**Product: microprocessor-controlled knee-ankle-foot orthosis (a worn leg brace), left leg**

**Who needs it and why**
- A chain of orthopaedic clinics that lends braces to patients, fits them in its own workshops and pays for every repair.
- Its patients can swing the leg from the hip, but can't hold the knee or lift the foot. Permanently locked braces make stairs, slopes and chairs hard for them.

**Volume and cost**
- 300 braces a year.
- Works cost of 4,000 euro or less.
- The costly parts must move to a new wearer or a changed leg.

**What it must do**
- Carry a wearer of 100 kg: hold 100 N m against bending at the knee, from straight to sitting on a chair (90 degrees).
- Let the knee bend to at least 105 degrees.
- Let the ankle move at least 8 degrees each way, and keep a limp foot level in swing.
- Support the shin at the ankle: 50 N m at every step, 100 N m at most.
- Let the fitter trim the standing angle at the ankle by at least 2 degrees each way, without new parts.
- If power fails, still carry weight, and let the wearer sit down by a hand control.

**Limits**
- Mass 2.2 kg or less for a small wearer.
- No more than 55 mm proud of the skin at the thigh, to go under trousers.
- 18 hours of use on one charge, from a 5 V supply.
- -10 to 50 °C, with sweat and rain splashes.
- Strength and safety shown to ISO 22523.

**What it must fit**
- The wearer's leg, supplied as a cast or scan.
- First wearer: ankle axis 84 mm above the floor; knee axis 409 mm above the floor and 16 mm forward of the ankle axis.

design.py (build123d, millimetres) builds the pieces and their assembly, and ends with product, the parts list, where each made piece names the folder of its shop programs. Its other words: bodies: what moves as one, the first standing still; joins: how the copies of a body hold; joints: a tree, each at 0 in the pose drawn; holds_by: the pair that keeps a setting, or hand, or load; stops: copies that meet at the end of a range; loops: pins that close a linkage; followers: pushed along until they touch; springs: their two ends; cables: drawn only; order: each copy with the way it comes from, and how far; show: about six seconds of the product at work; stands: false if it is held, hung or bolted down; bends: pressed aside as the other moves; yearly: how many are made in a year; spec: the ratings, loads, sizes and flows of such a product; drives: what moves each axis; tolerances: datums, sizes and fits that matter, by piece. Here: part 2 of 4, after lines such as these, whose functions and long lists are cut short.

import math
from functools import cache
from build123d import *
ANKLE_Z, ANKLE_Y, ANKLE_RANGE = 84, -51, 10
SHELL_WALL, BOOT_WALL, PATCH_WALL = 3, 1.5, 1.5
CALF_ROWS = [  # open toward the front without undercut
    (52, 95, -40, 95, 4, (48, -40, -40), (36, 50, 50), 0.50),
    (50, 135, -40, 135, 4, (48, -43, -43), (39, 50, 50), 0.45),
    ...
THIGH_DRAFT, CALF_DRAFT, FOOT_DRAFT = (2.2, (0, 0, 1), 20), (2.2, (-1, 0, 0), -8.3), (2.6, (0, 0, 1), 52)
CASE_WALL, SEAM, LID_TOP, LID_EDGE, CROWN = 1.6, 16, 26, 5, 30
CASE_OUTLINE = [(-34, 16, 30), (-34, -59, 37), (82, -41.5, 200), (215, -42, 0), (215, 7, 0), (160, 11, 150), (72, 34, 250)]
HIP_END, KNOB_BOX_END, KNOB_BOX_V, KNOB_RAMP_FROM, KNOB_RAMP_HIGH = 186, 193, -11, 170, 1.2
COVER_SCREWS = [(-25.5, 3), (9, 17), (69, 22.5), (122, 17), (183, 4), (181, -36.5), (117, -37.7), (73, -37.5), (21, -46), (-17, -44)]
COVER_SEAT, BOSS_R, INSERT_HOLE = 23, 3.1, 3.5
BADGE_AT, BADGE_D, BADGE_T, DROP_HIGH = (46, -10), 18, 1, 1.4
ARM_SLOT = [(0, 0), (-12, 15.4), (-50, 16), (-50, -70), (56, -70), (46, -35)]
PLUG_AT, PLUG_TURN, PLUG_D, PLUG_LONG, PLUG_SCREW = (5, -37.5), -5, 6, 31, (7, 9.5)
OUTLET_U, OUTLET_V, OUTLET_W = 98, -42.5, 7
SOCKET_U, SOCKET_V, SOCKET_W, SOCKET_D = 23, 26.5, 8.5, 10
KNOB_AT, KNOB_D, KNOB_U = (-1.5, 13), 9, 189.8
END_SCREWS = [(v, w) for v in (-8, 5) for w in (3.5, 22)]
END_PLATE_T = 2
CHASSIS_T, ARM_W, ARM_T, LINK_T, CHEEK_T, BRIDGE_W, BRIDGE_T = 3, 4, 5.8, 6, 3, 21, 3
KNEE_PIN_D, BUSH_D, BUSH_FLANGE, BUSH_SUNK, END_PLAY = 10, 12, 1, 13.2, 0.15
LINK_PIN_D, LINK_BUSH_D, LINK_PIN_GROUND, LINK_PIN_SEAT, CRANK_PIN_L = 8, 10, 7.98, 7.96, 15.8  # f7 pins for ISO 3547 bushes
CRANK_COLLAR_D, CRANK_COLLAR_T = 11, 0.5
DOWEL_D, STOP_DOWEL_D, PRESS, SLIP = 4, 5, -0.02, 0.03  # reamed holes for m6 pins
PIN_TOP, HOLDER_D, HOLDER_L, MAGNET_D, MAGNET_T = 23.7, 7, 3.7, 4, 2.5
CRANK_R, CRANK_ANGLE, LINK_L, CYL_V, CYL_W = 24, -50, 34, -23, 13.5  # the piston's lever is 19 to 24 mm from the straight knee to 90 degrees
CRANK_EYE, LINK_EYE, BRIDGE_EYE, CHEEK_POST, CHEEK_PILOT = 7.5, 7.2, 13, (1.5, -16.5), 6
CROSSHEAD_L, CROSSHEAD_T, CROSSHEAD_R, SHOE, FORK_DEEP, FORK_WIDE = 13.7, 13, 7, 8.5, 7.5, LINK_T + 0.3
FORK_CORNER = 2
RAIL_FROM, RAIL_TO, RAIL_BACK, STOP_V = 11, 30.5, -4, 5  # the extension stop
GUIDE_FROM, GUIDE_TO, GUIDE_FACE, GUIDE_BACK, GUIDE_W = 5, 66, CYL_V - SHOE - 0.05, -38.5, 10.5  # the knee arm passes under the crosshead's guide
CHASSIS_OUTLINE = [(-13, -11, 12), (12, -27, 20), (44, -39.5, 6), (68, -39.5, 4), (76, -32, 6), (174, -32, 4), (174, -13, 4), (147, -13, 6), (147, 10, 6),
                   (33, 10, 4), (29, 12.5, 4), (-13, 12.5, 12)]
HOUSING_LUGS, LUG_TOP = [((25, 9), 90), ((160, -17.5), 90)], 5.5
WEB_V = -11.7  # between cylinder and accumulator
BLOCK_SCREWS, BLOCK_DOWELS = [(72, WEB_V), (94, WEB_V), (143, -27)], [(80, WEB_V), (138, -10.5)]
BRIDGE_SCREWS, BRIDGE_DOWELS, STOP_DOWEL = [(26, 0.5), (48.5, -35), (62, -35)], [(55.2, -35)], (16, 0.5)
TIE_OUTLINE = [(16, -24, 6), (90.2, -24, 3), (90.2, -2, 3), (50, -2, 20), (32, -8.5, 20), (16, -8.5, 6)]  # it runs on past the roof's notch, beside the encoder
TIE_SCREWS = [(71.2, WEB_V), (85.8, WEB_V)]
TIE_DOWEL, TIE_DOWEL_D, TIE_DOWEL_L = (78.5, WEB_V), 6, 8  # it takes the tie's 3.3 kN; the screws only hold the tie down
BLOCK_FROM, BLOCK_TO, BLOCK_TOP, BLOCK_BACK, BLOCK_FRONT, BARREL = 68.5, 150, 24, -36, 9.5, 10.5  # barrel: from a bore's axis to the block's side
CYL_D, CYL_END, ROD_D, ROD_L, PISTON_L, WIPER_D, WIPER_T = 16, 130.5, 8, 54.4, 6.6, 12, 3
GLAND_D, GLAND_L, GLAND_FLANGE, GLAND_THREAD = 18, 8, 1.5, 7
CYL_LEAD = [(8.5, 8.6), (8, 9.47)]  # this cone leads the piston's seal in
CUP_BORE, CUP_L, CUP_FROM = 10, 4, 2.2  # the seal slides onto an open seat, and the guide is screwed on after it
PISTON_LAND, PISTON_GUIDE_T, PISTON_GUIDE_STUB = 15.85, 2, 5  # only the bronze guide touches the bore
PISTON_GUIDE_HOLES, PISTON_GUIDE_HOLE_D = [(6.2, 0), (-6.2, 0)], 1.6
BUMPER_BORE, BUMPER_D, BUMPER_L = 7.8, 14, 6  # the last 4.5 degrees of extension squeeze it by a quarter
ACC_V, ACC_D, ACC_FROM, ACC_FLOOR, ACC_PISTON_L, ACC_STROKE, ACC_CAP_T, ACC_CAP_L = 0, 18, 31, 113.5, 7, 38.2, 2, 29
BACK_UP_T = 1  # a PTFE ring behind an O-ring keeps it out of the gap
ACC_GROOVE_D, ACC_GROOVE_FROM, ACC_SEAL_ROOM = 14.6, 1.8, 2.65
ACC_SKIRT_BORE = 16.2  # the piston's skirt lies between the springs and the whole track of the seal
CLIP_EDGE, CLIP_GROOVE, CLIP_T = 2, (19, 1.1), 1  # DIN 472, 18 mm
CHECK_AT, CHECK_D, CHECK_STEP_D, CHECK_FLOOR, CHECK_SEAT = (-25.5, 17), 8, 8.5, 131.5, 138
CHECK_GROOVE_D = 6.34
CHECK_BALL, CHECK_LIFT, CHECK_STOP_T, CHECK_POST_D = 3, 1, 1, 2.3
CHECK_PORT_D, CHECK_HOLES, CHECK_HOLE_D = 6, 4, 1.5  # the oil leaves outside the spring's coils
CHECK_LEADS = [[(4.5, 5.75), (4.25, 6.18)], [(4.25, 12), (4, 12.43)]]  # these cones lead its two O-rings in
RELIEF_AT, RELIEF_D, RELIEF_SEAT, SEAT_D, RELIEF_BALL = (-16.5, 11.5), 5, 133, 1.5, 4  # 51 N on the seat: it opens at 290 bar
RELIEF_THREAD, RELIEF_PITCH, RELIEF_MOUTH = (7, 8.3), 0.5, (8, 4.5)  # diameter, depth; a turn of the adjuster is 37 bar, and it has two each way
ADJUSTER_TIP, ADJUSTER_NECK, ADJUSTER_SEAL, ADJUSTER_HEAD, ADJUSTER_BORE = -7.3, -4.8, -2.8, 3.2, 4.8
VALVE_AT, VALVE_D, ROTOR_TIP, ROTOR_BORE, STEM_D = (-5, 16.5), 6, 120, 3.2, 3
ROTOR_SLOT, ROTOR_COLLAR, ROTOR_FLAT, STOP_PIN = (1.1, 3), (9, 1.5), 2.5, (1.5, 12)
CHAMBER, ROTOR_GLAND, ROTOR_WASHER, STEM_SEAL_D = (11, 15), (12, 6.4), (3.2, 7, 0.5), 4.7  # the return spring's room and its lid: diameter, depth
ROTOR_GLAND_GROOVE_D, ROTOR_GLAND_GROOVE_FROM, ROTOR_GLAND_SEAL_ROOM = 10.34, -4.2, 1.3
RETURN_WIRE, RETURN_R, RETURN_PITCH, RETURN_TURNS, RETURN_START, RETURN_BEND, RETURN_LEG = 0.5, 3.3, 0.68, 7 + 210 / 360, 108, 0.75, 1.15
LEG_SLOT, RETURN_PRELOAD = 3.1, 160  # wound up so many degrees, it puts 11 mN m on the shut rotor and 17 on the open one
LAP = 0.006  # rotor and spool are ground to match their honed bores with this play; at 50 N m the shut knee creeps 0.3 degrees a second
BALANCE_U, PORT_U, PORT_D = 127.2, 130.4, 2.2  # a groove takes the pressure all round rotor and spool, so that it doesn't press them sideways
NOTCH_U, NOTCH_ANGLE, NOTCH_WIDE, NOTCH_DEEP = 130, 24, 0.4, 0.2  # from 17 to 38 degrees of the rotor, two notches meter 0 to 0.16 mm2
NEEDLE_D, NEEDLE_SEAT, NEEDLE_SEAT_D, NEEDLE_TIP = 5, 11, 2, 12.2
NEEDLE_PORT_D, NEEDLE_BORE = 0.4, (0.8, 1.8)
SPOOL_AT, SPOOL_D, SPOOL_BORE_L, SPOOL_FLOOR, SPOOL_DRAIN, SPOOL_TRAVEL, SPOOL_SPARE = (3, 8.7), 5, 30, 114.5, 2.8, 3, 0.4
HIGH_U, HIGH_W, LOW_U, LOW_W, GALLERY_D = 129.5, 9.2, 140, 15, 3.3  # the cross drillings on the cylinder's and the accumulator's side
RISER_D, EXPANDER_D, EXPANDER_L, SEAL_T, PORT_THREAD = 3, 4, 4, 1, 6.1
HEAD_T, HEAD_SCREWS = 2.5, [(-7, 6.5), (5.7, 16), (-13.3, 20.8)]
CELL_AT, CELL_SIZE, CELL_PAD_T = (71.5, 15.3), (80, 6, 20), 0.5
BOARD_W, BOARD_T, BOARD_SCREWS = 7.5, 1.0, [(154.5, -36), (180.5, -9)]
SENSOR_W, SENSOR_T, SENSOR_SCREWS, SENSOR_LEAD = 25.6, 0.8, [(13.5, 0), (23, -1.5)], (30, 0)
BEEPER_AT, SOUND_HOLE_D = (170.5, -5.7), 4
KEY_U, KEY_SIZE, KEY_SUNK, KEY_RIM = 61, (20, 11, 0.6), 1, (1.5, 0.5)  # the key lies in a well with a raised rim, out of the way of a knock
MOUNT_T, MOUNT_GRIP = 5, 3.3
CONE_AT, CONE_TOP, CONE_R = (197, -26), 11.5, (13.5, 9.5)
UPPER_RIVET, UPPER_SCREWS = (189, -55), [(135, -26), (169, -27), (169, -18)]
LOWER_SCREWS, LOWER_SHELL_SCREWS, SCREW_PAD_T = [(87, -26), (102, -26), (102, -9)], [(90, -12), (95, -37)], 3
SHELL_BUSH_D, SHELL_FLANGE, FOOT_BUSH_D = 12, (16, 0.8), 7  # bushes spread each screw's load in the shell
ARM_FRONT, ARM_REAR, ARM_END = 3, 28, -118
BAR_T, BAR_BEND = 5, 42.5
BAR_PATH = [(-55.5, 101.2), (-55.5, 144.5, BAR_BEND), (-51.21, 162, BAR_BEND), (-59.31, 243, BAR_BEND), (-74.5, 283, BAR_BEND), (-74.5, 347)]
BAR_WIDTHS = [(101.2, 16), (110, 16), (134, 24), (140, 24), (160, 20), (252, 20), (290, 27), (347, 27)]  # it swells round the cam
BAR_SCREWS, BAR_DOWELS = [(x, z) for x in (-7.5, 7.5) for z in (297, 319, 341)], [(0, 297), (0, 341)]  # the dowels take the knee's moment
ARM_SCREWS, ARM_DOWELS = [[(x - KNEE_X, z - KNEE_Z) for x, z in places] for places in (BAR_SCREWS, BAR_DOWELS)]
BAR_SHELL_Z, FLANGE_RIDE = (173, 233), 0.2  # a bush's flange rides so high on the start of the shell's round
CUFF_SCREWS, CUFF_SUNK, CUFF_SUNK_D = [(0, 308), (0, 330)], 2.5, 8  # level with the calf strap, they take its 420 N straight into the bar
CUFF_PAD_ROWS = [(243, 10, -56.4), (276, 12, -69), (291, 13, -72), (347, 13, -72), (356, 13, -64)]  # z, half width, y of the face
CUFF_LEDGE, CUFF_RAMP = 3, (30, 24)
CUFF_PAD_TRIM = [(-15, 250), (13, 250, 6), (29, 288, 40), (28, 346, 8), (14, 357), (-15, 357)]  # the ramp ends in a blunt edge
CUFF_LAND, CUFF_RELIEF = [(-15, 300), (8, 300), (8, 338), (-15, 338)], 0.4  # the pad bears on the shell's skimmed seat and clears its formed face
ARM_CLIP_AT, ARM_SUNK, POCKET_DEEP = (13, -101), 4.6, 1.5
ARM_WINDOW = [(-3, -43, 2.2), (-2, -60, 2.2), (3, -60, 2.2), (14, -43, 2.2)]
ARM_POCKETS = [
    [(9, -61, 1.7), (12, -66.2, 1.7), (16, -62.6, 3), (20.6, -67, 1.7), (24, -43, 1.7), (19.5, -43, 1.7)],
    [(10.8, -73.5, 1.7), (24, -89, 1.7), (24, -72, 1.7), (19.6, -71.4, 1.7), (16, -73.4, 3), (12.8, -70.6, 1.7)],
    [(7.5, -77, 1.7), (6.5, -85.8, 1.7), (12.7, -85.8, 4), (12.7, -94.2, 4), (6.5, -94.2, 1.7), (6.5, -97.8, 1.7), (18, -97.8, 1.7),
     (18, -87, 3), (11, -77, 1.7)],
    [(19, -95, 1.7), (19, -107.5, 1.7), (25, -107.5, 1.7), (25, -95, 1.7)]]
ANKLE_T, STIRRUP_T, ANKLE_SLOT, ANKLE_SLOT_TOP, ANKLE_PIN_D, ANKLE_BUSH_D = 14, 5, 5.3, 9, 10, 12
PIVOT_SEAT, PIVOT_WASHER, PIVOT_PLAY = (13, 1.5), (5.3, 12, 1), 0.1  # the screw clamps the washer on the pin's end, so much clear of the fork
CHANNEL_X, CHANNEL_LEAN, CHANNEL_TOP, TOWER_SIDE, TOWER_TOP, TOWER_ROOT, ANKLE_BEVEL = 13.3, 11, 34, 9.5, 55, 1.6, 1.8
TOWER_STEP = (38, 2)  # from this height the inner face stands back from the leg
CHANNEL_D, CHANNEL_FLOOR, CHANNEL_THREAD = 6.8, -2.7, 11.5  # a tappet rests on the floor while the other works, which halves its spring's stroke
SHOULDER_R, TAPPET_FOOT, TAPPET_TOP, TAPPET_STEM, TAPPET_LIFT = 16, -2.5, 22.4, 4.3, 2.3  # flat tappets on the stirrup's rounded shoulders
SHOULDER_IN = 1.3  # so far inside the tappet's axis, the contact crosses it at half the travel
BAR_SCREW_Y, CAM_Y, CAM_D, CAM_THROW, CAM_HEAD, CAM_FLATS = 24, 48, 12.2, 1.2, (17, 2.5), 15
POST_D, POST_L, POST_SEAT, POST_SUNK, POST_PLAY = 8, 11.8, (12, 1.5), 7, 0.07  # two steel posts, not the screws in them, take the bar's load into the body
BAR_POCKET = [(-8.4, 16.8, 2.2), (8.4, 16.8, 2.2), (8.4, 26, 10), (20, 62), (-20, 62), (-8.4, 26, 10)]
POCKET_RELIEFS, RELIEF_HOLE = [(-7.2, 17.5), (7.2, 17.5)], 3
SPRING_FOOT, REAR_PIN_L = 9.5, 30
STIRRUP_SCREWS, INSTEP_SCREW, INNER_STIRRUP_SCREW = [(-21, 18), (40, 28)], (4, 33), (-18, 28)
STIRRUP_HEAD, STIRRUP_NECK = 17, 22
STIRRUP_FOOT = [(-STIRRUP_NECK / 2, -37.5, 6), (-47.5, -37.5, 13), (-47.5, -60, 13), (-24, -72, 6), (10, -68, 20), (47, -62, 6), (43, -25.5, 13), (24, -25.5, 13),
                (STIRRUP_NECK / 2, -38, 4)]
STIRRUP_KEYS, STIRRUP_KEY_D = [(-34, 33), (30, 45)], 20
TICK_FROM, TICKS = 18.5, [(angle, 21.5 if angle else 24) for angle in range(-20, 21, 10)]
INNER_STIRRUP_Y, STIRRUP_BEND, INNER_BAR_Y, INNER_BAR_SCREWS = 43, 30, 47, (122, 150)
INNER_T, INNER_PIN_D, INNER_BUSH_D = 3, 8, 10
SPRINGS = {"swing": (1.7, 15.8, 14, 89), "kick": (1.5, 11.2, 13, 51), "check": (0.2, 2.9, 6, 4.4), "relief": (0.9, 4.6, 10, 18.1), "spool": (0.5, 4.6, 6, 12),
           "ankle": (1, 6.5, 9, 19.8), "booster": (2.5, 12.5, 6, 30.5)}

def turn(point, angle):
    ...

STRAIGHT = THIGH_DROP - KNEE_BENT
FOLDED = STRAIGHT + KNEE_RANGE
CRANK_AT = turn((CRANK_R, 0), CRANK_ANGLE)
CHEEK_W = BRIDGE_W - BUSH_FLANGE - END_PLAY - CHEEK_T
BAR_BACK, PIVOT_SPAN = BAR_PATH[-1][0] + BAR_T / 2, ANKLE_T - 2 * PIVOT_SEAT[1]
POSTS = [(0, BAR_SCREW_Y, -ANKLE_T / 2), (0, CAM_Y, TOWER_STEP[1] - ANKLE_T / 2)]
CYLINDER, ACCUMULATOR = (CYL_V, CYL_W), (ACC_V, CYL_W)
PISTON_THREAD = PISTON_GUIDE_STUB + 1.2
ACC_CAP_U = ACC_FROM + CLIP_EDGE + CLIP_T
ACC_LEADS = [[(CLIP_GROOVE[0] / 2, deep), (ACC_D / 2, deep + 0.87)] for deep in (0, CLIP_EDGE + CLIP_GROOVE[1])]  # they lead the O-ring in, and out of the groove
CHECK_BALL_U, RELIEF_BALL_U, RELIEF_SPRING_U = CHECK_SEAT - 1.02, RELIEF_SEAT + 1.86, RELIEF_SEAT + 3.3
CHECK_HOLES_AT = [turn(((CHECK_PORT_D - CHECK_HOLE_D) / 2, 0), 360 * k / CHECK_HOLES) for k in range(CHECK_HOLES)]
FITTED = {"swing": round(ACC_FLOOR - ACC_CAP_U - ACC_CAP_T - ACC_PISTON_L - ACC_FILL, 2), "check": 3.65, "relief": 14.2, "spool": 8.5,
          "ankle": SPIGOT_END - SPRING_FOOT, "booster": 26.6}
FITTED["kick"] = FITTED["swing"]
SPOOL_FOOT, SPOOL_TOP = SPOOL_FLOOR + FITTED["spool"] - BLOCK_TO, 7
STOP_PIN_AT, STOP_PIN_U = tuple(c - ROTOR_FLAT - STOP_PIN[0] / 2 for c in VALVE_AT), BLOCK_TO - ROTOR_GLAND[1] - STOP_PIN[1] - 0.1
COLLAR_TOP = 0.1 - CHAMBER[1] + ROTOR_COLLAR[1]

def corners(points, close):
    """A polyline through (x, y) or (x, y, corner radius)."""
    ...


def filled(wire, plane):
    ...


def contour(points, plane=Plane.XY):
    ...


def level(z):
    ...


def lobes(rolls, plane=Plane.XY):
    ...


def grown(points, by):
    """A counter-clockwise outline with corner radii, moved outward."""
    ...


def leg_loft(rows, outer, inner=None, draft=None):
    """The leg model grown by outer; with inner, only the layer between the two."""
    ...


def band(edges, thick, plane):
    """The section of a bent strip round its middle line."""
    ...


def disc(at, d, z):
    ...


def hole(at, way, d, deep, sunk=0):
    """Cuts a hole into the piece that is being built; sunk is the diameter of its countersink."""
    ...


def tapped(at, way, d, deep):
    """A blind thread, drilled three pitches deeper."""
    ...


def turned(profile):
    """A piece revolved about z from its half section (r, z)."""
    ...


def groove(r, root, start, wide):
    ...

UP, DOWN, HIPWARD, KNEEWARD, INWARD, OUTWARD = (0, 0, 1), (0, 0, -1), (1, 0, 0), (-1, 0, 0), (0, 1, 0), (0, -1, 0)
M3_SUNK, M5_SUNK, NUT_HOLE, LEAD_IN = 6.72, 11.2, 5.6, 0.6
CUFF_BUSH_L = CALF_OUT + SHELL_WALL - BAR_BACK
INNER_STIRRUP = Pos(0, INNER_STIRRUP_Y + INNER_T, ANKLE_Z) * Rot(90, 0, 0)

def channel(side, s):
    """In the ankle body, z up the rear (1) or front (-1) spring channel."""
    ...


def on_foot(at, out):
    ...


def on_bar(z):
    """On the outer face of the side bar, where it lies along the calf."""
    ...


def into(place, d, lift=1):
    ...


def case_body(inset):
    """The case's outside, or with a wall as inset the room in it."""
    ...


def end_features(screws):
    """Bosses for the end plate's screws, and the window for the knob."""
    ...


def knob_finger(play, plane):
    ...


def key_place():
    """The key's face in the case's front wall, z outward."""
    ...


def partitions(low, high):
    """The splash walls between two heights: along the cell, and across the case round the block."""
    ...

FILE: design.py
def make_housing():
    with BuildPart() as housing:
        add(case_body(0))
        split(bisect_by=level(SEAM), keep=Keep.BOTTOM)
        add(Solid.make_cylinder(7.2, 5, Plane((SOCKET_U, SOCKET_V, SOCKET_W), z_dir=OUTWARD)))
        add(Solid.make_cylinder(5, 2, Plane((OUTLET_U, OUTLET_V, OUTLET_W), z_dir=INWARD)))
        add(case_body(CASE_WALL), mode=Mode.SUBTRACT)
        extrude(contour(ARM_SLOT, level(ARM_W - 0.6)), amount=ARM_T + 1.2, mode=Mode.SUBTRACT)
        knob_stop = Plane.YZ.offset(KNOB_U - SPOOL_TRAVEL)  # this wall takes the thumb's force
        extrude(contour([(KNOB_BOX_V + 0.5, 1), (8.2, 1), (8.2, SEAM), (KNOB_BOX_V + 0.5, SEAM)], knob_stop), amount=-2.4)
        hole((knob_stop.origin.X, *SPOOL_AT), KNEEWARD, 6, 2.4)
        rim = contour(grown(CASE_OUTLINE, -CASE_WALL / 2), level(SEAM)).outer_wire()
        for at in COVER_SCREWS:  # the bosses hang from the wall, clear of the knee arm
            toward = rim.closest_points(Vertex(*at, SEAM))[0] - Vector(*at, SEAM)
            web = Plane((*at, SEAM), x_dir=toward)
            extrude(disc(at, 2 * BOSS_R, SEAM), amount=-5.3)
            extrude(contour([(0, -2.5), (toward.length, -2.5), (toward.length, 2.5), (0, 2.5)], web), amount=-5.3)
            hole((*at, SEAM), DOWN, INSERT_HOLE, 5.3)
        for at, way in HOUSING_LUGS:
            extrude(contour([(-3.5, -3.5, 3), (9, -3.5, 1), (9, 3.5, 1), (-3.5, 3.5, 3)], Plane(Pos(*at, 1) * Rot(0, 0, way))), amount=LUG_TOP - 1)
            hole((*at, 0), UP, 2.9, LUG_TOP)
        for at in BOARD_SCREWS:
            extrude(disc(at, 2 * BOSS_R, 1), amount=BOARD_W - 1)
            hole((*at, BOARD_W), DOWN, INSERT_HOLE, 5.2)
        with Locations((*CELL_AT, CHASSIS_T - 1)):
            Box(CELL_SIZE[0] - 10, 5, 2)
        add(partitions(1, SEAM))
        extrude(contour(grown(CHASSIS_OUTLINE, 0.3)), amount=CHASSIS_T, mode=Mode.SUBTRACT)
        hole((SOCKET_U, SOCKET_V, SOCKET_W), OUTWARD, SOCKET_D + 0.2, 6)
        hole((OUTLET_U, OUTLET_V, OUTLET_W), INWARD, 5.2, 4)
        hole((*BEEPER_AT, 0), UP, SOUND_HOLE_D, CASE_WALL)
        with BuildSketch(Plane(key_place()).offset(KEY_SUNK + KEY_RIM[1])):
            RectangleRounded(KEY_SIZE[0] + 2 * KEY_RIM[0], KEY_SIZE[1] + 2 * KEY_RIM[0], KEY_RIM[0])
        extrude(amount=-KEY_RIM[1] - KEY_SUNK - CASE_WALL)
        with Locations(key_place() * Pos(0, 0, -KEY_SIZE[2])):  # the key covers the slit for its lead
            Box(KEY_SIZE[0] + 0.4, KEY_SIZE[1] + 0.4, 3, align=(Align.CENTER, Align.CENTER, Align.MIN), mode=Mode.SUBTRACT)
            Box(4, 7, 2 * CASE_WALL + 1, mode=Mode.SUBTRACT)
        end_features([s for s in END_SCREWS if s[1] < SEAM])
    return housing.part


def make_badge():
    return turned([(0, 0), (BADGE_D / 2, 0), (BADGE_D / 2, BADGE_T), (0, BADGE_T)])


def make_end_plate():
    with BuildPart() as plate:
        extrude(contour([(KNOB_BOX_V, 0.3, 3), (8.2, 0.3, 3), (8.2, 25.2, 3), (KNOB_BOX_V, 25.2, 3)]), amount=END_PLATE_T)
        with Locations(KNOB_AT):
            Hole(KNOB_D / 2 + 0.3)
        with Locations(*END_SCREWS):
            Hole(1.25)
    return plate.part


def make_override_knob():
    stem = BLOCK_TO + SPOOL_TOP - KNOB_U
    with BuildPart() as knob:
        extrude(disc(KNOB_AT, KNOB_D, 3), amount=9)
        fillet(knob.edges().group_by(Axis.Z)[-1], 2)
        extrude(knob_finger(0, Plane.XY), amount=3)
        with BuildSketch(), Locations(SPOOL_AT):  # the stem pushes the spool
            Circle(2.5)
            with Locations((0, 2.5)):
                Rectangle(6, 2, mode=Mode.SUBTRACT)
        extrude(amount=stem)
        extrude(disc(SPOOL_AT, 2.3, stem), amount=-4, taper=2)
    return knob.part


def make_plug_clamp():
    r = PLUG_D / 2
    with BuildPart() as clamp:
        extrude(contour([(-r - 1.5, 0.3), (r + 1.5, 0.3), (r + 1.5, PLUG_D + 1.5, 4), (-r - 1.5, PLUG_D + 1.5, 4)], Plane.YZ.offset(1.8)), amount=8.8)
        extrude(lobes([(2.9, 4.2, 1), (9.5, 4.2, 1), (*PLUG_SCREW, 3.4)]), amount=2)
        extrude(contour([(-r, -1), (r, -1), (r, PLUG_D, r - 0.1), (-r, PLUG_D, r - 0.1)], Plane.YZ), amount=12, mode=Mode.SUBTRACT)
        with Locations((6, 0, PLUG_D)):
            Box(1.8, PLUG_D, 1)  # a rib in the plug's groove takes the cable's pull
        with Locations(PLUG_SCREW):
            Hole(1.45)
    return clamp.part


# ---- Knee module: frame and linkage
def make_chassis():
    with BuildPart() as chassis:
        extrude(contour(CHASSIS_OUTLINE), amount=CHASSIS_T)
        extrude(contour([(109, -26, 4), (125, -26, 4), (125, -2, 4), (109, -2, 4)]), amount=CHASSIS_T, mode=Mode.SUBTRACT)
        hole((0, 0, CHASSIS_T), DOWN, BUSH_D, CHASSIS_T, BUSH_SUNK)
        for at in BLOCK_SCREWS + BRIDGE_SCREWS:
            hole((*at, 0), UP, 3.4, CHASSIS_T, M3_SUNK)
        for places, d in ((BLOCK_DOWELS + BRIDGE_DOWELS, DOWEL_D + PRESS), ([STOP_DOWEL], STOP_DOWEL_D + PRESS), (UPPER_SCREWS + LOWER_SCREWS, 3),
                          ([at for at, _ in HOUSING_LUGS], 2.5)):
            with Locations(*places):
                Hole(d / 2)
    return chassis.part


def flex_stop(v):
    """Where the rear edge of the folded knee arm crosses v."""
    return (ARM_REAR - v * math.sin(math.radians(FOLDED))) / math.cos(math.radians(FOLDED)), v


def make_bridge():
    guide_end = [(GUIDE_TO, GUIDE_BACK, 2), (GUIDE_TO, GUIDE_FACE, 1)]
    with BuildPart() as bridge:  # outer knee bearing, guide of the crosshead, and both knee stops
        extrude(lobes([(0, 0, BRIDGE_EYE), (GUIDE_FROM + 1, GUIDE_BACK + 2, 2), (GUIDE_TO - 2, GUIDE_BACK + 2, 2), (GUIDE_TO - 4, WEB_V - 4, 4),
                       (RAIL_TO + 3.2, WEB_V + 3.2, -3.2), (RAIL_TO - 1, STOP_V - 1, 1)], level(BRIDGE_W)), amount=BRIDGE_T)
        extrude(contour([(RAIL_FROM, RAIL_BACK, 2), (RAIL_TO, RAIL_BACK, 1), (RAIL_TO, STOP_V, 1), (RAIL_FROM, STOP_V, 1)], level(CHASSIS_T)),
                amount=BRIDGE_W - CHASSIS_T)
        extrude(contour([(GUIDE_FROM, GUIDE_FACE, 1), (GUIDE_FROM, GUIDE_BACK, 2), *guide_end], level(GUIDE_W)), amount=BRIDGE_W - GUIDE_W)
        extrude(contour([(*flex_stop(GUIDE_FACE), 0.5), (*flex_stop(GUIDE_BACK), 0.5), *guide_end], level(CHASSIS_T)), amount=GUIDE_W - CHASSIS_T)
        # The tie shares the piston's 5.8 kN with the chassis, one on each side of the cylinder
        extrude(contour(TIE_OUTLINE, level(BLOCK_TOP)), amount=BRIDGE_T)
        hole((*TIE_DOWEL, BLOCK_TOP), UP, TIE_DOWEL_D + SLIP, BRIDGE_T)
        for at in TIE_SCREWS:
            hole((*at, BLOCK_TOP + BRIDGE_T), DOWN, 3.4, BRIDGE_T, M3_SUNK)
        for at in SENSOR_SCREWS:
            extrude(disc(at, 4.6, BRIDGE_W), amount=SENSOR_W - BRIDGE_W)
            tapped((*at, SENSOR_W), DOWN, 2, 4.6)
        hole((0, 0, BRIDGE_W), UP, BUSH_D, BRIDGE_T, BUSH_SUNK)
        for at in BRIDGE_SCREWS:
            tapped((*at, CHASSIS_T), UP, 3, 6.5)
        for at, d in ((BRIDGE_DOWELS[0], DOWEL_D), (STOP_DOWEL, STOP_DOWEL_D)):
            hole((*at, CHASSIS_T), UP, d + SLIP, 2 * d - 2, d + SLIP + LEAD_IN)
            hole((*at, CHASSIS_T), UP, d - 0.2, 2 * d - 1)
    return bridge.part


def make_bumper():
    return make_ring(BUMPER_BORE, BUMPER_D, BUMPER_L)  # on the rod, between piston and gland


CRANK_NOTCH = turn((12.4, RAIL_BACK + 1.6, -2.2), -FOLDED)


def make_knee_arm():
    with BuildPart() as arm:
        extrude(lobes([(ARM_REAR - 3, ARM_END + 3, 3), (ARM_REAR - 10, -28, 10), (*CRANK_AT, CRANK_EYE), CRANK_NOTCH, (0, 0, 10),
                       *[turn(roll, -STRAIGHT) for roll in ((12, STOP_V - 2.2, -2.2), (17.5, STOP_V + 1, 1), (11.5, 11.3, 3))],
                       (2, -54, 8), (ARM_FRONT - 25, -78, -25), (ARM_FRONT + 3, ARM_END + 3, 3)]), amount=ARM_T)
        extrude(contour(ARM_WINDOW), amount=ARM_T, mode=Mode.SUBTRACT)
        for pocket in ARM_POCKETS:
            extrude(contour(pocket, level(ARM_T)), amount=-POCKET_DEEP, mode=Mode.SUBTRACT)
        hole((0, 0, ARM_T), DOWN, KNEE_PIN_D, ARM_T, KNEE_PIN_D + LEAD_IN)
        hole((*CRANK_AT, ARM_T), DOWN, LINK_PIN_SEAT, ARM_T, LINK_PIN_SEAT + LEAD_IN)
        hole((*CHEEK_POST, ARM_T), DOWN, CHEEK_PILOT, POCKET_DEEP)
        for at, d in ((CHEEK_POST, 3), (ARM_CLIP_AT, 4)):
            hole((*at, ARM_T), DOWN, d, ARM_T)
        for at in ARM_SCREWS:
            hole((*at, ARM_T), DOWN, 4, ARM_T, ARM_SUNK)
        for at in ARM_DOWELS:
            hole((*at, ARM_T), DOWN, DOWEL_D + SLIP, ARM_T, ARM_SUNK)
    return arm.part


def make_crank_cheek():
    post = CHEEK_W - ARM_W - ARM_T
    with BuildPart() as cheek:
        extrude(lobes([(*CRANK_AT, CRANK_EYE), CRANK_NOTCH, (0, 0, 9), (*CHEEK_POST, 4.8)]), amount=CHEEK_T)
        extrude(disc(CHEEK_POST, 9, 0), amount=-post)
        extrude(disc(CHEEK_POST, CHEEK_PILOT - 0.2, 0), amount=-post - 1.3)
        hole((0, 0, 0), UP, KNEE_PIN_D, CHEEK_T, KNEE_PIN_D + LEAD_IN)
        hole((*CRANK_AT, 0), UP, LINK_PIN_D, CHEEK_T, LINK_PIN_D + LEAD_IN)
        hole((*CHEEK_POST, CHEEK_T), DOWN, 3.4, 12, M3_SUNK)
    return cheek.part


def make_knee_pin():
    run, seat, floor = KNEE_PIN_D / 2 - 0.015, KNEE_PIN_D / 2 + 0.015, PIN_TOP - HOLDER_L
    return turned([(0, 0), (run - 0.4, 0), (run, 0.4), (run, ARM_W), (seat, ARM_W), (seat, ARM_W + ARM_T), (6, ARM_W + ARM_T), (6, CHEEK_W - 0.1),
                   (run, CHEEK_W - 0.1), (run, PIN_TOP - 0.4), (run - 0.4, PIN_TOP), (HOLDER_D / 2, PIN_TOP), (HOLDER_D / 2, floor), (0, floor)])


def make_magnet_holder():
    r, seat, floor = HOLDER_D / 2 - 0.04, MAGNET_D / 2 + 0.05, HOLDER_L - MAGNET_T  # it keeps the steel pin from shorting the magnet's field
    return turned([(0, 0), (r, 0), (r, HOLDER_L), (seat, HOLDER_L), (seat, floor), (0, floor)])


def make_link():
    with BuildPart() as link:
        extrude(lobes([(0, 0, LINK_EYE), (9, -10, -6), (LINK_L - 9, -10, -6), (LINK_L, 0, LINK_EYE), (LINK_L - 9, 10, -6), (9, 10, -6)]), amount=LINK_T)
        for x in (0, LINK_L):
            hole((x, 0, LINK_T), DOWN, LINK_BUSH_D, LINK_T, LINK_BUSH_D + LEAD_IN)
    return link.part


def make_link_pin(long):
    r = LINK_PIN_GROUND / 2
    return turned([(0, 0), (r - 0.3, 0), (r, 0.4), (r, long - 0.4), (r - 0.3, long), (0, long)])


def make_crank_pin():
    with BuildPart() as pin:  # its collar lies between knee arm and link, so that it can't walk out either way
        add(make_link_pin(CRANK_PIN_L))
        extrude(disc((0, 0), CRANK_COLLAR_D, ARM_T), amount=CRANK_COLLAR_T)
    return pin.part


def make_crosshead():
    half = CROSSHEAD_T / 2
    with BuildPart() as head:  # its flat shoe runs greased on the bridge's guide
        extrude(lobes([(0, 0, CROSSHEAD_R), (2 - CROSSHEAD_R, 2 - SHOE, 2), (CROSSHEAD_L - 0.5, 0.5 - SHOE, 0.5), (CROSSHEAD_L - 0.5, CROSSHEAD_R - 0.5, 0.5)],
                      level(-half)), amount=CROSSHEAD_T)
        for floor, toward in ((Plane.YZ, 1), (Plane.XZ, -1)):  # the shoe closes the fork's side, so that it bears under the link's thrust
            with BuildSketch(floor.offset(FORK_DEEP)), Locations((toward * FORK_CORNER, 0)):
                RectangleRounded(2 * (FORK_DEEP + FORK_CORNER), FORK_WIDE, FORK_CORNER)
            extrude(amount=-2 * FORK_DEEP, mode=Mode.SUBTRACT)
        hole((0, 0, half), DOWN, LINK_PIN_SEAT, CROSSHEAD_T, LINK_PIN_SEAT + LEAD_IN)
        hole((CROSSHEAD_L, 0, 0), KNEEWARD, 6, half)
    return head.part


# ---- Knee module: hydraulic unit
GALLERIES = [  # mouth and depth; the bleed screw and the fill screw shut them
    ((HIGH_U, BLOCK_BACK, HIGH_W), 38),  # through the cylinder's end and under the rotor to the spool
    ((LOW_U, BLOCK_BACK, LOW_W), 38.5)]  # through check valve, relief valve and the hollow rotor's room to the restrictor
RISER_AT, RISER_L = (HIGH_U, VALVE_AT[0], CHASSIS_T), VALVE_AT[1] + VALVE_D / 2 + 0.2 - CHASSIS_T  # from the first to both sides of the rotor
VENT_AT, RESTRICTOR_AT = (BLOCK_FROM + 7.8, CYL_V - BARREL, CYL_W), (LOW_U, SPOOL_AT[0], BLOCK_TOP)
NEEDLE_PORT_AT = (0, -NEEDLE_SEAT_D / 2, -NEEDLE_SEAT)


def lead_cone(mouth, way, cone):
    """Cuts the cone between two (radius, depth) of a stepped bore."""
    add(Plane(mouth, z_dir=way) * turned([(0, cone[0][1]), *cone, (0, cone[1][1])]), mode=Mode.SUBTRACT)

def make_block():
    with BuildPart() as block:
        extrude(contour([(ACC_FROM, ACC_V - BARREL, 1), (BLOCK_FROM, ACC_V - BARREL, 3.1), (BLOCK_FROM, CYL_V - BARREL, 0.5), (121, CYL_V - BARREL, 4),
                         (124.5, BLOCK_BACK, 1), (BLOCK_TO, BLOCK_BACK, 0.5), (BLOCK_TO, BLOCK_FRONT, 0.5), (120, BLOCK_FRONT, 4), (116, ACC_V + BARREL, 4),
                         (ACC_FROM, ACC_V + BARREL, 1)], level(CHASSIS_T)), amount=BLOCK_TOP - CHASSIS_T)
        # Cylinder and accumulator, from the knee end
        mouth = (BLOCK_FROM, *CYLINDER)
        for d, deep in ((CYL_D, CYL_END - BLOCK_FROM), (GLAND_D, GLAND_THREAD), (GLAND_D - 1, CYL_LEAD[0][1])):
            hole(mouth, HIPWARD, d, deep)
        lead_cone(mouth, HIPWARD, CYL_LEAD)
        hole(VENT_AT, INWARD, 1.5, 4)
        hole((ACC_FROM, *ACCUMULATOR), HIPWARD, ACC_D, ACC_FLOOR - ACC_FROM)
        hole((ACC_FROM + CLIP_EDGE, *ACCUMULATOR), HIPWARD, *CLIP_GROOVE)
        for cone in ACC_LEADS:
            lead_cone((ACC_FROM, *ACCUMULATOR), HIPWARD, cone)
        # Valves, from the hip end; the bores of rotor and spool open into the accumulator
        check, relief, valve, spool = [(BLOCK_TO, *at) for at in (CHECK_AT, RELIEF_AT, VALVE_AT, SPOOL_AT)]
        for d, deep in ((10, 4.2), (CHECK_D, BLOCK_TO - CHECK_FLOOR), (CHECK_PORT_D, BLOCK_TO - CYL_END)):
            hole(check, KNEEWARD, d, deep)
        for cone in CHECK_LEADS:
            hole(check, KNEEWARD, 2 * cone[0][0], cone[0][1])
            lead_cone(check, KNEEWARD, cone)
        hole(relief, KNEEWARD, *RELIEF_MOUTH, RELIEF_MOUTH[0] + LEAD_IN)
        for d, deep in (RELIEF_THREAD, (RELIEF_THREAD[0] - RELIEF_PITCH, RELIEF_THREAD[1] + 2 * RELIEF_PITCH), (RELIEF_D, BLOCK_TO - RELIEF_SEAT), (SEAT_D, BLOCK_TO - HIGH_U)):
            hole(relief, KNEEWARD, d, deep)
        hole(valve, KNEEWARD, *ROTOR_GLAND, ROTOR_GLAND[0] + LEAD_IN)
        hole(valve, KNEEWARD, *CHAMBER)
        hole((BLOCK_TO - CHAMBER[1], *VALVE_AT), KNEEWARD, VALVE_D, BLOCK_TO - CHAMBER[1] - ACC_FLOOR, VALVE_D + LEAD_IN)
        hole((BLOCK_TO, *STOP_PIN_AT), KNEEWARD, STOP_PIN[0] + 0.05, BLOCK_TO - STOP_PIN_U)
        hole(spool, KNEEWARD, SPOOL_D, SPOOL_BORE_L, SPOOL_D + LEAD_IN)
        hole(spool, KNEEWARD, SPOOL_D - 0.2, BLOCK_TO - SPOOL_FLOOR)
        hole((ACC_FLOOR, *SPOOL_AT), HIPWARD, SPOOL_DRAIN, SPOOL_FLOOR - ACC_FLOOR)
        # Cross drillings and the restrictor
        for at, way, d, deep in (*[(at, INWARD, GALLERY_D, deep) for at, deep in GALLERIES], (RISER_AT, UP, RISER_D, RISER_L)):
            add(Plane(at, z_dir=way) * turned([(0, 0), (d / 2, 0), (d / 2, deep), (0, deep + 0.3 * d)]), mode=Mode.SUBTRACT)
        for at, _ in GALLERIES:
            hole(at, INWARD, 4, PORT_THREAD)
        hole(RISER_AT, UP, EXPANDER_D, EXPANDER_L)
        hole(RESTRICTOR_AT, DOWN, NEEDLE_D, 3.3, NEEDLE_D + LEAD_IN)
        for d, deep in ((NEEDLE_D - 0.2, 3.9), (3, 8.7), (2.5, NEEDLE_SEAT), (NEEDLE_SEAT_D, BLOCK_TOP - SPOOL_AT[1])):
            hole(RESTRICTOR_AT, DOWN, d, deep)
        # Fastenings
        hole((*TIE_DOWEL, BLOCK_TOP), DOWN, TIE_DOWEL_D + PRESS, TIE_DOWEL_L - BRIDGE_T)
        hole((*TIE_DOWEL, BLOCK_TOP), DOWN, TIE_DOWEL_D - 0.2, TIE_DOWEL_L - BRIDGE_T + 0.6)
        for at in TIE_SCREWS:
            tapped((*at, BLOCK_TOP), DOWN, 3, 6)
        for at in HEAD_SCREWS:
            tapped((BLOCK_TO, *at), KNEEWARD, 3, 6.5)
        for at in BLOCK_SCREWS:
            tapped((*at, CHASSIS_T), UP, 3, 6)
        for at in BLOCK_DOWELS:
            hole((*at, CHASSIS_T), UP, DOWEL_D + SLIP, 5.5, DOWEL_D + SLIP + LEAD_IN)
            hole((*at, CHASSIS_T), UP, DOWEL_D - 0.2, 6.1)
    return block.part


def make_piston():
    r, rod, seat, heel, end = PISTON_LAND / 2, ROD_D / 2 - 0.02, CUP_BORE / 2, ROD_L + CUP_FROM, ROD_L + PISTON_L
    with BuildPart() as piston:
        add(turned([(0, -6), (2.3, -6), (3, -5.3), (3, -1.6), (2.3, -1.6), (2.3, 0), (rod - 0.3, 0), (rod, 0.8), (rod, ROD_L), (r - 0.3, ROD_L), (r, ROD_L + 0.3),
                    (r, heel), (seat, heel), (seat, end - 0.7), (seat - 0.3, end), (0, end)]))
        tapped((0, 0, end), DOWN, 5, PISTON_THREAD)
    return piston.part


def make_piston_guide():
    r, top, stub = CYL_D / 2 - 0.025, PISTON_GUIDE_T, PISTON_GUIDE_STUB
    with BuildPart() as guide:
        add(turned([*shank(5, stub), (2.5, -1.3), (1.95, -1.3), (1.95, 0), (r - 0.2, 0), (r, 0.2), (r, top - 0.3), (r - 0.3, top), (0, top)]))
        with Locations(*PISTON_GUIDE_HOLES):  # they lead the oil to the seal's lips, and take a pin spanner while the crosshead is screwed on
            Hole(PISTON_GUIDE_HOLE_D / 2)
    return guide.part


def make_gland():
    r = GLAND_D / 2
    with BuildPart() as gland:
        add(turned([(WIPER_D / 2, 0), (r + 0.4, 0), (r + 0.6, 0.2), (r + 0.6, GLAND_FLANGE), (r - 0.7, GLAND_FLANGE), (r - 0.7, GLAND_FLANGE + 1.6),
                    (r, GLAND_FLANGE + 1.6), (r, GLAND_L - 0.7), (r - 0.7, GLAND_L), (ROD_D / 2, GLAND_L), (ROD_D / 2, WIPER_T), (WIPER_D / 2, WIPER_T)]))
        Box(GLAND_D + 2, 2, 2, mode=Mode.SUBTRACT)
    return gland.part


def make_accumulator_piston():
    r, bore, top = ACC_D / 2 - 0.06, ACC_SKIRT_BORE / 2, ACC_FLOOR - ACC_STROKE - ACC_CAP_U - ACC_CAP_T  # its skirt stops on the cap
    with BuildPart() as piston:
        add(turned([(0, 0), (r - 0.4, 0), (r, 0.4), *groove(r, ACC_GROOVE_D / 2, ACC_GROOVE_FROM, ACC_SEAL_ROOM + BACK_UP_T), (r, top), (bore + 0.3, top),
                    (bore, top - 1.5), (bore, ACC_PISTON_L), (0, ACC_PISTON_L)]))
        for d, deep in ((3, 3.7), (2.5, 4.6)):  # a threaded rod through the cap holds the reserve open while the unit is filled
            hole((0, 0, ACC_PISTON_L), DOWN, d, deep)
    return piston.part


def make_accumulator_cap():
    r, long, (wire, outside) = ACC_D / 2 - 0.08, ACC_CAP_L, SPRINGS["kick"][:2]  # its stem grips the second spring's end and guides it
    grip = outside / 2 - wire + 0.01
    return turned([(1.6, 0), (r, 0), (r, ACC_CAP_T - 0.2), (r - 0.2, ACC_CAP_T), (grip, ACC_CAP_T), (grip, 5), (3.8, 5.5), (3.8, long - 0.5), (3.3, long), (1.6, long)])


def make_check_valve():
    r, top, seat = CHECK_D / 2 - 0.03, BLOCK_TO - CHECK_FLOOR - 0.2, CHECK_SEAT - CHECK_FLOOR
    low, wide = LOW_U - CHECK_FLOOR, CHECK_STEP_D / 2 - 0.03  # stepped, so that the first seal passes the cross drillings untouched
    nose, mouth = CHECK_STOP_T, CHECK_PORT_D / 2  # its nose clamps the ball's stop
    with BuildPart() as valve:
        add(turned([(2, nose + mouth - 2), (mouth, nose), (r - 0.4, nose), (r, nose + 0.4), *groove(r, CHECK_GROOVE_D / 2, 2.5, 1.3 + BACK_UP_T),
                    (r, low - 1.5), (2.9, low - 1.5), (2.9, low + 1.5), (r, low + 1.5), (wide, low + 2), *groove(wide, 3.42, 11, 1.3), (wide, 14.5),
                    (5, 15.3), (5, top - 0.3), (4.7, top), (0, top), (0, low + 1.2), (1.1, low + 1.2), (1.1, seat), (2, seat)]))
        hole((0, -5, low), INWARD, 2, 10)
        with Locations((0, 0, top)):
            Box(11, 1.5, 2.4, mode=Mode.SUBTRACT)
    return valve.part


def make_check_stop():
    r, post, top = CHECK_D / 2 - 0.08, CHECK_POST_D / 2, CHECK_BALL_U - CHECK_BALL / 2 - CHECK_LIFT - CHECK_FLOOR
    with BuildPart() as stop:  # its post centres the spring, and ends the ball's lift before the coils close
        add(turned([(0, 0), (r, 0), (r, CHECK_STOP_T), (post, CHECK_STOP_T), (post, top - 0.3), (post - 0.3, top), (0, top)]))
        with Locations(*CHECK_HOLES_AT):
            Hole(CHECK_HOLE_D / 2)
    return stop.part


def make_relief_adjuster():
    r, crest, root, bore = RELIEF_MOUTH[0] / 2 - 0.03, RELIEF_THREAD[0] / 2, 3.17, ADJUSTER_BORE / 2  # only the accumulator's pressure reaches its seal
    floor = RELIEF_SPRING_U + FITTED["relief"] - BLOCK_TO
    with BuildPart() as adjuster:
        add(turned([(bore, ADJUSTER_TIP), (crest - 0.3, ADJUSTER_TIP), (crest, ADJUSTER_TIP + 0.3), (crest, ADJUSTER_NECK), (root, ADJUSTER_NECK),
                    (root, ADJUSTER_NECK + 1.3), (r, ADJUSTER_NECK + 1.3), *groove(r, root, ADJUSTER_SEAL, 1.3), (r, ADJUSTER_HEAD - 0.3), (r - 0.3, ADJUSTER_HEAD),
                    (0, ADJUSTER_HEAD), (0, floor), (bore, floor)]))
        with Locations((0, 0, ADJUSTER_HEAD)):
            Box(RELIEF_MOUTH[0] + 1, 1.5, 2.4, mode=Mode.SUBTRACT)
    return adjuster.part


def make_valve_rotor():
    r, tip, low = (VALVE_D - LAP) / 2, ROTOR_TIP - BLOCK_TO, LOW_U - BLOCK_TO  # its two ports lie across the drilling: shut
    collar, under = ROTOR_COLLAR[0] / 2, COLLAR_TOP - ROTOR_COLLAR[1]
    stem, shoulder = STEM_D / 2 - 0.02, -ROTOR_GLAND[1] - ROTOR_WASHER[2]  # oil lies on both ends, so that only the stem's area pushes it on its washer
    with BuildPart() as rotor:
        add(turned([(ROTOR_BORE / 2, tip), (r - 0.5, tip), (r, tip + 0.8), *groove(r, 2.4, BALANCE_U - BLOCK_TO, 1.1), (r, under), (collar, under), (collar, COLLAR_TOP),
                    (2.8, COLLAR_TOP), *groove(2.8, 2.3, low - 2, 4), (2.8, shoulder), (stem, shoulder), (stem, -0.6), (stem - 0.25, -0.05), (0, -0.05),
                    (0, low + 1.3), (ROTOR_BORE / 2, low + 1.3)]))
        hole((0, 4, PORT_U - BLOCK_TO), OUTWARD, PORT_D, 8)
        hole((0, 4, low), OUTWARD, PORT_D, 8)
        with Locations((0, 0, NOTCH_U - BLOCK_TO)), PolarLocations(r, 2, 90 - NOTCH_ANGLE):
            Box(2 * NOTCH_DEEP, VALVE_D, NOTCH_WIDE, mode=Mode.SUBTRACT)
        Box(ROTOR_SLOT[0], 10, 2 * ROTOR_SLOT[1], mode=Mode.SUBTRACT)
        with Locations((0, LEG_SLOT + 1, under + ROTOR_COLLAR[1] / 2)):  # for the return spring's leg
            Box(ROTOR_SLOT[0], 2, ROTOR_COLLAR[1], mode=Mode.SUBTRACT)
        with Locations((ROTOR_FLAT + 1.5, 0, under + 2)):  # this flat meets the stop pin at shut and at open, and the encoder counts from there
            Box(3, 10, 4, mode=Mode.SUBTRACT)
    return rotor.part


def make_rotor_gland():
    r, long = ROTOR_GLAND[0] / 2 - 0.03, ROTOR_GLAND[1]
    seat = groove(r, ROTOR_GLAND_GROOVE_D / 2, ROTOR_GLAND_GROOVE_FROM, ROTOR_GLAND_SEAL_ROOM + BACK_UP_T)
    return turned([(STEM_SEAL_D / 2, -long), (r - 0.2, -long), (r, 0.2 - long), *seat, (r, -0.25), (r - 0.2, -0.05), (STEM_D / 2 + 0.05, -0.05),
                   (STEM_D / 2 + 0.05, 1.3 - long), (STEM_SEAL_D / 2, 1.3 - long)])


def return_wire():
    """The return spring's middle line: one leg down into the rotor's collar, the coils, one leg out against the stop pin."""
    coils = Pos(0, 0, COLLAR_TOP + RETURN_BEND) * Rot(0, 0, RETURN_START) * Edge.make_helix(RETURN_PITCH, RETURN_PITCH * RETURN_TURNS, RETURN_R)
    legs = []
    for end, onward, to in ((coils @ 0, -(coils % 0), Vector(DOWN)), (coils @ 1, coils % 1, Vector(turn((1, 0), RETURN_START + 360 * RETURN_TURNS)))):
        bend = Edge.make_tangent_arc(end, onward, end + (Vector(onward.X, onward.Y) + to) * RETURN_BEND)
        legs += [bend, Edge.make_line(bend @ 1, bend @ 1 + to * RETURN_LEG)]
    return Wire([coils, *legs]), legs[1] @ 1, legs[3] @ 1


def make_return_spring():
    path = return_wire()[0]
    with BuildPart() as spring:  # it shuts the valve when the power fails, and takes the play out of the motor's gears
        sweep(filled(Wire.make_circle(RETURN_WIRE / 2), Plane(path @ 0, z_dir=path % 0)), path)
    return spring.part


def make_override_spool():
    r, foot, pushed = (SPOOL_D - LAP) / 2, SPOOL_FOOT, SPOOL_TRAVEL + SPOOL_SPARE
    tip = SPOOL_FLOOR + pushed - BLOCK_TO
    return turned([(0, tip), (1.6, tip), (1.7, tip + 0.1), (1.7, foot), (r - 0.3, foot), (r, foot + 0.5), *groove(r, 1.9, BALANCE_U - BLOCK_TO, 1.1),
                   *groove(r, 1.4, HIGH_U + pushed - BLOCK_TO, 11.3), *groove(r, 1.67, -3.8, 1.3), (r, 0), (2, 0), (2, SPOOL_TOP - 0.3),
                   (1.8, SPOOL_TOP), (1.3, SPOOL_TOP), (1.3, 2), (0, 2)])


def make_restrictor_needle():
    r, nose = NEEDLE_D / 2 - 0.03, (NEEDLE_SEAT_D - SLIP) / 2
    with BuildPart() as needle:
        add(turned([(0, -NEEDLE_TIP), (nose - 0.2, -NEEDLE_TIP), (nose, 0.3 - NEEDLE_TIP), (nose, -7.7), (1.5, -7.15),
                    (1.5, -4.2), (1.15, -4.2), (1.15, -2.7), (r, -2.7), *groove(r, 1.67, -2.1, 1.3), (r, 0.7), (r - 0.3, 1), (0, 1)]))
        hole((0, 0, -NEEDLE_TIP), UP, *NEEDLE_BORE)
        hole(NEEDLE_PORT_AT, INWARD, NEEDLE_PORT_D, NEEDLE_SEAT_D / 2)
        with Locations((0, 0, 1)):
            Box(NEEDLE_D + 1, 1.5, 1.8, mode=Mode.SUBTRACT)
    return needle.part


def make_head_plate():
    low, front = CHASSIS_T + 0.2, BLOCK_FRONT - 0.5
    with BuildPart() as plate:
        extrude(contour([(-10.5, low, 2), (front, low, 2), (front, BLOCK_TOP, 4), (-16.6, BLOCK_TOP, 2), (-16.6, 17.8, 2), (-10.5, 15.5, 2)]), amount=HEAD_T)
        for places, d in ((HEAD_SCREWS, 3.2), ([VALVE_AT], 5), ([SPOOL_AT], 4.2)):
            with Locations(*places):
                Hole(d / 2)
    return plate.part


# ---- Mounts
def mount_screws(places):
    for at in places:
        hole((*at, 0), UP, 3.4, MOUNT_T)
        hole((*at, 0), UP, 6.2, MOUNT_T - MOUNT_GRIP)


def make_upper_mount():
    with BuildPart() as mount:
        with Locations((*CONE_AT, MOUNT_T)):
            Cone(*CONE_R, CONE_TOP, align=(Align.CENTER, Align.CENTER, Align.MIN))
        extrude(contour([(150, -50), (HIP_END + 0.3, -50), (HIP_END + 0.3, 0), (150, 0)], level(MOUNT_T)), amount=20, mode=Mode.SUBTRACT)
        extrude(lobes([(133, -18, 4), (133, -30, 4), (159, -40.2, -6), (187, -62.6, 5), (199.5, -58, 4), (200.2, -43.8, -3.5), (*CONE_AT, CONE_R[0] + 0.7)]), amount=MOUNT_T)
        mount_screws(UPPER_SCREWS)
        hole((*CONE_AT, 0), UP, 4.5, 20)
        hole((*UPPER_RIVET, 0), UP, 4.2, MOUNT_T)
    return mount.part


def make_lower_mount():
    with BuildPart() as mount:
        extrude(contour([(82, -4, 4), (82, -32, 6), (72, -38, 4), (74, -47, 5), (92, -54, 8), (108, -48, 5), (108, -4, 4)]), amount=MOUNT_T)
        mount_screws(LOWER_SCREWS)
        with Locations(*LOWER_SHELL_SCREWS):
            Hole(2)
    return mount.part


def make_shell_bush(bore, long=SHELL_WALL):
    r, (flange, thick) = SHELL_BUSH_D / 2, SHELL_FLANGE
    return turned([(bore / 2, -long), (r - 0.3, -long), (r, 0.3 - long), (r, 0), (flange / 2, 0), (flange / 2, thick / 2),
                   (flange / 2 - 1, thick), (bore / 2, thick)])


def make_screw_pad():
    with BuildPart() as pad:  # it keeps the thigh off the two screw heads
        extrude(lobes([(*at, 13) for at in LOWER_SHELL_SCREWS]), amount=SCREW_PAD_T)
        with Locations(*LOWER_SHELL_SCREWS):
            Hole(4.2)
    return pad.part


# ---- Side bar and ankle
def bar_outline(widths):
    edge = [(wide / 2, z, 3 if k in (0, len(widths) - 1) else 0) for k, (z, wide) in enumerate(widths)]
    return edge + [(-x, z, r) for x, z, r in edge[::-1]]


def make_side_bar():
    with BuildPart() as bar:
        extrude(band(corners(BAR_PATH, False).order_edges(), BAR_T, Plane.YZ), amount=15, both=True)
        extrude(contour(bar_outline(BAR_WIDTHS), Plane.XZ), amount=100, mode=Mode.INTERSECT)
        face = BAR_PATH[0][0] - BAR_T / 2
        hole((0, face, ANKLE_Z + BAR_SCREW_Y), INWARD, POST_D + POST_PLAY, BAR_T, M5_SUNK)
        with BuildSketch(Plane.XZ), Locations((0, ANKLE_Z + CAM_Y + CAM_THROW / 2)):
            SlotCenterToCenter(CAM_THROW, CAM_D + POST_PLAY, rotation=90)
        extrude(amount=100, mode=Mode.SUBTRACT)
        for z in BAR_SHELL_Z:
            hole(*into(on_bar(z), 4.5), BAR_T + 2)
        for places, d in ((BAR_SCREWS, 4.3), (BAR_DOWELS, DOWEL_D + PRESS), (CUFF_SCREWS, 4)):
            for x, z in places:
                hole((x, BAR_BACK, z), OUTWARD, d, BAR_T)
    return bar.part


def make_cuff_pad():
    run, fall = CUFF_RAMP
    with BuildPart() as pad:  # the shell's build-up under the bar is a piece of its own
        loft([contour([(-half, y), (half + CUFF_LEDGE, y, 8), (half + CUFF_LEDGE + run, y + fall), (-half, y + fall)], level(z)) for z, half, y in CUFF_PAD_ROWS], ruled=True)
        extrude(contour(CUFF_PAD_TRIM, Plane.XZ), amount=150, both=True, mode=Mode.INTERSECT)
        add(leg_loft(CALF_ROWS, SHELL_WALL + CUFF_RELIEF) - Solid.extrude(contour(CUFF_LAND, Plane.XZ), (0, BAR_BACK, 0)), mode=Mode.SUBTRACT)
        add(leg_loft(CALF_ROWS, SHELL_WALL), mode=Mode.SUBTRACT)
        for places, d, deep in ((BAR_SCREWS, 8.4, 2.6), (CUFF_SCREWS, SHELL_BUSH_D + 0.3, fall)):
            for x, z in places:
                hole((x, BAR_BACK, z), INWARD, d, deep)
    return pad.part


def make_cuff_bush():
    with BuildPart() as bush:  # it reaches through shell and pad to the bar, and sinks its screw's head
        add(make_shell_bush(4.2, CUFF_BUSH_L))
        hole((0, 0, SHELL_FLANGE[1]), DOWN, CUFF_SUNK_D, SHELL_FLANGE[1] + CUFF_SUNK)
    return bush.part


def in_channel(side, out, s):
    return tuple((channel(side, s) * Pos(side * out, 0, 0)).position)[:2]


def ankle_edge():
    rear = [(6.5, -15, 9), (10.5, -8.5, 2.5), (*in_channel(1, 5.5, -6.5), 2), in_channel(1, 5.5, CHANNEL_TOP),
            (*in_channel(1, -TOWER_SIDE, CHANNEL_TOP), TOWER_ROOT), in_channel(1, -TOWER_SIDE, TOWER_TOP)]
    return [(-p[0], *p[1:]) for p in rear[::-1]] + rear


def make_ankle_body():
    half = ANKLE_T / 2
    with BuildPart() as body:
        extrude(contour(ankle_edge()), amount=half, both=True)
        chamfer([e for k in (0, -1) for e in body.edges().group_by(Axis.Z)[k] if e.center().Y < 20], ANKLE_BEVEL)
        extrude(contour(BAR_POCKET, level(half)), amount=-BAR_T, mode=Mode.SUBTRACT)
        for at in POCKET_RELIEFS:
            hole((*at, half), DOWN, RELIEF_HOLE, BAR_T)
        with Locations((0, ANKLE_SLOT_TOP - 20)):
            Box(60, 40, ANKLE_SLOT, mode=Mode.SUBTRACT)
        with Locations((0, TOWER_STEP[0] + 20, -half)):
            Box(60, 40, 2 * TOWER_STEP[1], mode=Mode.SUBTRACT)
        hole((0, 0, half), DOWN, ANKLE_PIN_D, ANKLE_T)
        hole((0, 0, half), DOWN, *PIVOT_SEAT)
        hole((0, 0, -half), UP, *PIVOT_SEAT)
        for at in POSTS:
            hole(at, UP, POST_D + PRESS, ANKLE_T)
            hole(at, UP, *POST_SEAT)
        for side in (1, -1):
            hole(*into(channel(side, CHANNEL_TOP), 8, 0), CHANNEL_THREAD)
            hole(*into(channel(side, CHANNEL_TOP), CHANNEL_D, 0), CHANNEL_TOP - CHANNEL_FLOOR)
    return body.part


def stirrup_outline(stock=0):
    neck = [(STIRRUP_NECK / 2, -14, 6), (16, -9, 3), in_channel(1, 4.2, TAPPET_FOOT + 2)]
    with BuildSketch() as crown:
        with Locations(*[in_channel(side, -SHOULDER_IN, TAPPET_FOOT - SHOULDER_R) for side in (1, -1)]):
            Circle(SHOULDER_R + stock)
        with Locations((0, -6)):
            Rectangle(120, 80, align=(Align.CENTER, Align.MAX))
    with BuildSketch() as outline:
        add(contour([*[(-p[0], *p[1:]) for p in neck[::-1]], *STIRRUP_FOOT, *neck]))
        add(crown.sketch, mode=Mode.INTERSECT)
        Circle(STIRRUP_HEAD / 2)
        fillet([v for v in outline.vertices() if 7 < abs(v.X) < 18 and -5 < v.Y < -0.5], 1.6)
    return outline.sketch.face()


def make_stirrup():
    with BuildPart() as stirrup:
        extrude(stirrup_outline(), amount=STIRRUP_T)
        hole((0, 0, STIRRUP_T), DOWN, ANKLE_BUSH_D, STIRRUP_T, ANKLE_BUSH_D + LEAD_IN)
        with Locations(*[(x, z - ANKLE_Z) for x, z in (*STIRRUP_SCREWS, INSTEP_SCREW)]):
            Hole(2.5)
        with Locations(*[(x, z - ANKLE_Z) for x, z in STIRRUP_KEYS]):
            Hole(STIRRUP_KEY_D / 2)
        for angle, end in TICKS:
            with Locations(Rot(0, 0, angle) * Pos(0, -(TICK_FROM + end) / 2, STIRRUP_T)):
                Box(0.2, end - TICK_FROM, 0.6, mode=Mode.SUBTRACT)
    return stirrup.part


def make_stirrup_key():
    r = STIRRUP_KEY_D / 2 - 0.1  # the welding horn upsets it, so that it fills its window
    return turned([(0, 0), (r, 0), (r, STIRRUP_T - 0.3), (r - 0.3, STIRRUP_T), (0, STIRRUP_T)])


def inner_stirrup_outline():
    return lobes([(0, 0, 11), (-23, -33, -15), *[(x, z - ANKLE_Z, 7) for x, z in (INNER_STIRRUP_SCREW, INSTEP_SCREW)]])


def inner_stirrup_holes():
    return [into(INNER_STIRRUP.inverse() * on_foot(at, INNER_T), 4.5) for at in (INNER_STIRRUP_SCREW, INSTEP_SCREW)]


def make_inner_stirrup():
    knee, (long, lift) = FOOT_DRAFT[2] - ANKLE_Z, turn((-40, 0), -FOOT_DRAFT[0])
    middle = corners([(15, INNER_T / 2), (knee, INNER_T / 2, STIRRUP_BEND + INNER_T / 2), (knee + long, INNER_T / 2 + lift)], False)
    with BuildPart() as stirrup:  # it is bent to lie on the shell's wall
        extrude(band(middle.order_edges(), INNER_T, Plane.YZ), amount=40, both=True)
        extrude(inner_stirrup_outline(), amount=10, both=True, mode=Mode.INTERSECT)
        hole((0, 0, INNER_T), DOWN, INNER_BUSH_D, INNER_T, INNER_BUSH_D + LEAD_IN)
        for at, way, d in inner_stirrup_holes():
            hole(at, way, d, INNER_T + 2)
    return stirrup.part


def make_inner_bar():
    with BuildPart() as bar:
        screws = [(0, z - ANKLE_Z) for z in INNER_BAR_SCREWS]
        extrude(lobes([(0, 0, 14), (23, 21, -15), (*screws[1], 8), (-23, 21, -15)]), amount=INNER_T)
        hole((0, 0, INNER_T), DOWN, 6, INNER_T, 6 + LEAD_IN)
        with Locations(*screws):
            Hole(2)
    return bar.part


def make_ankle_bush():
    r, bore = INNER_BUSH_D / 2 + 0.02, (INNER_PIN_D + SLIP) / 2  # pressed in, its bore closes to 8
    return turned([(bore, 0), (r - 0.3, 0), (r, 0.3), (r, INNER_T), (bore, INNER_T)])


def make_ankle_tappet():
    r, stem = CHANNEL_D / 2 - 0.05, TAPPET_STEM / 2  # its stem ends the travel
    return turned([(0, TAPPET_FOOT), (r - 0.2, TAPPET_FOOT), (r, TAPPET_FOOT + 0.2), (r, SPRING_FOOT), (stem, SPRING_FOOT), (stem, TAPPET_TOP - 0.1),
                   (stem - 0.1, TAPPET_TOP), (0, TAPPET_TOP)])


def make_ankle_pin():
    run, seat, head, high = ANKLE_PIN_D / 2 - 0.015, ANKLE_PIN_D / 2 + 0.015, PIVOT_SEAT[0] / 2 - 0.2, PIVOT_SEAT[1]  # tight in the inner cheek
    cheek, long = (PIVOT_SPAN - ANKLE_SLOT) / 2, PIVOT_SPAN + PIVOT_PLAY
    with BuildPart() as pin:
        add(turned([(2.5, -high), (head - 0.3, -high), (head, 0.3 - high), (head, 0), (seat, 0), (seat, cheek), (run, cheek), (run, long - 0.4), (run - 0.4, long), (2.5, long)]))
        with Locations((0, 0, -high)):
            Box(PIVOT_SEAT[0] + 1, 1.5, 1.4, mode=Mode.SUBTRACT)
    return pin.part
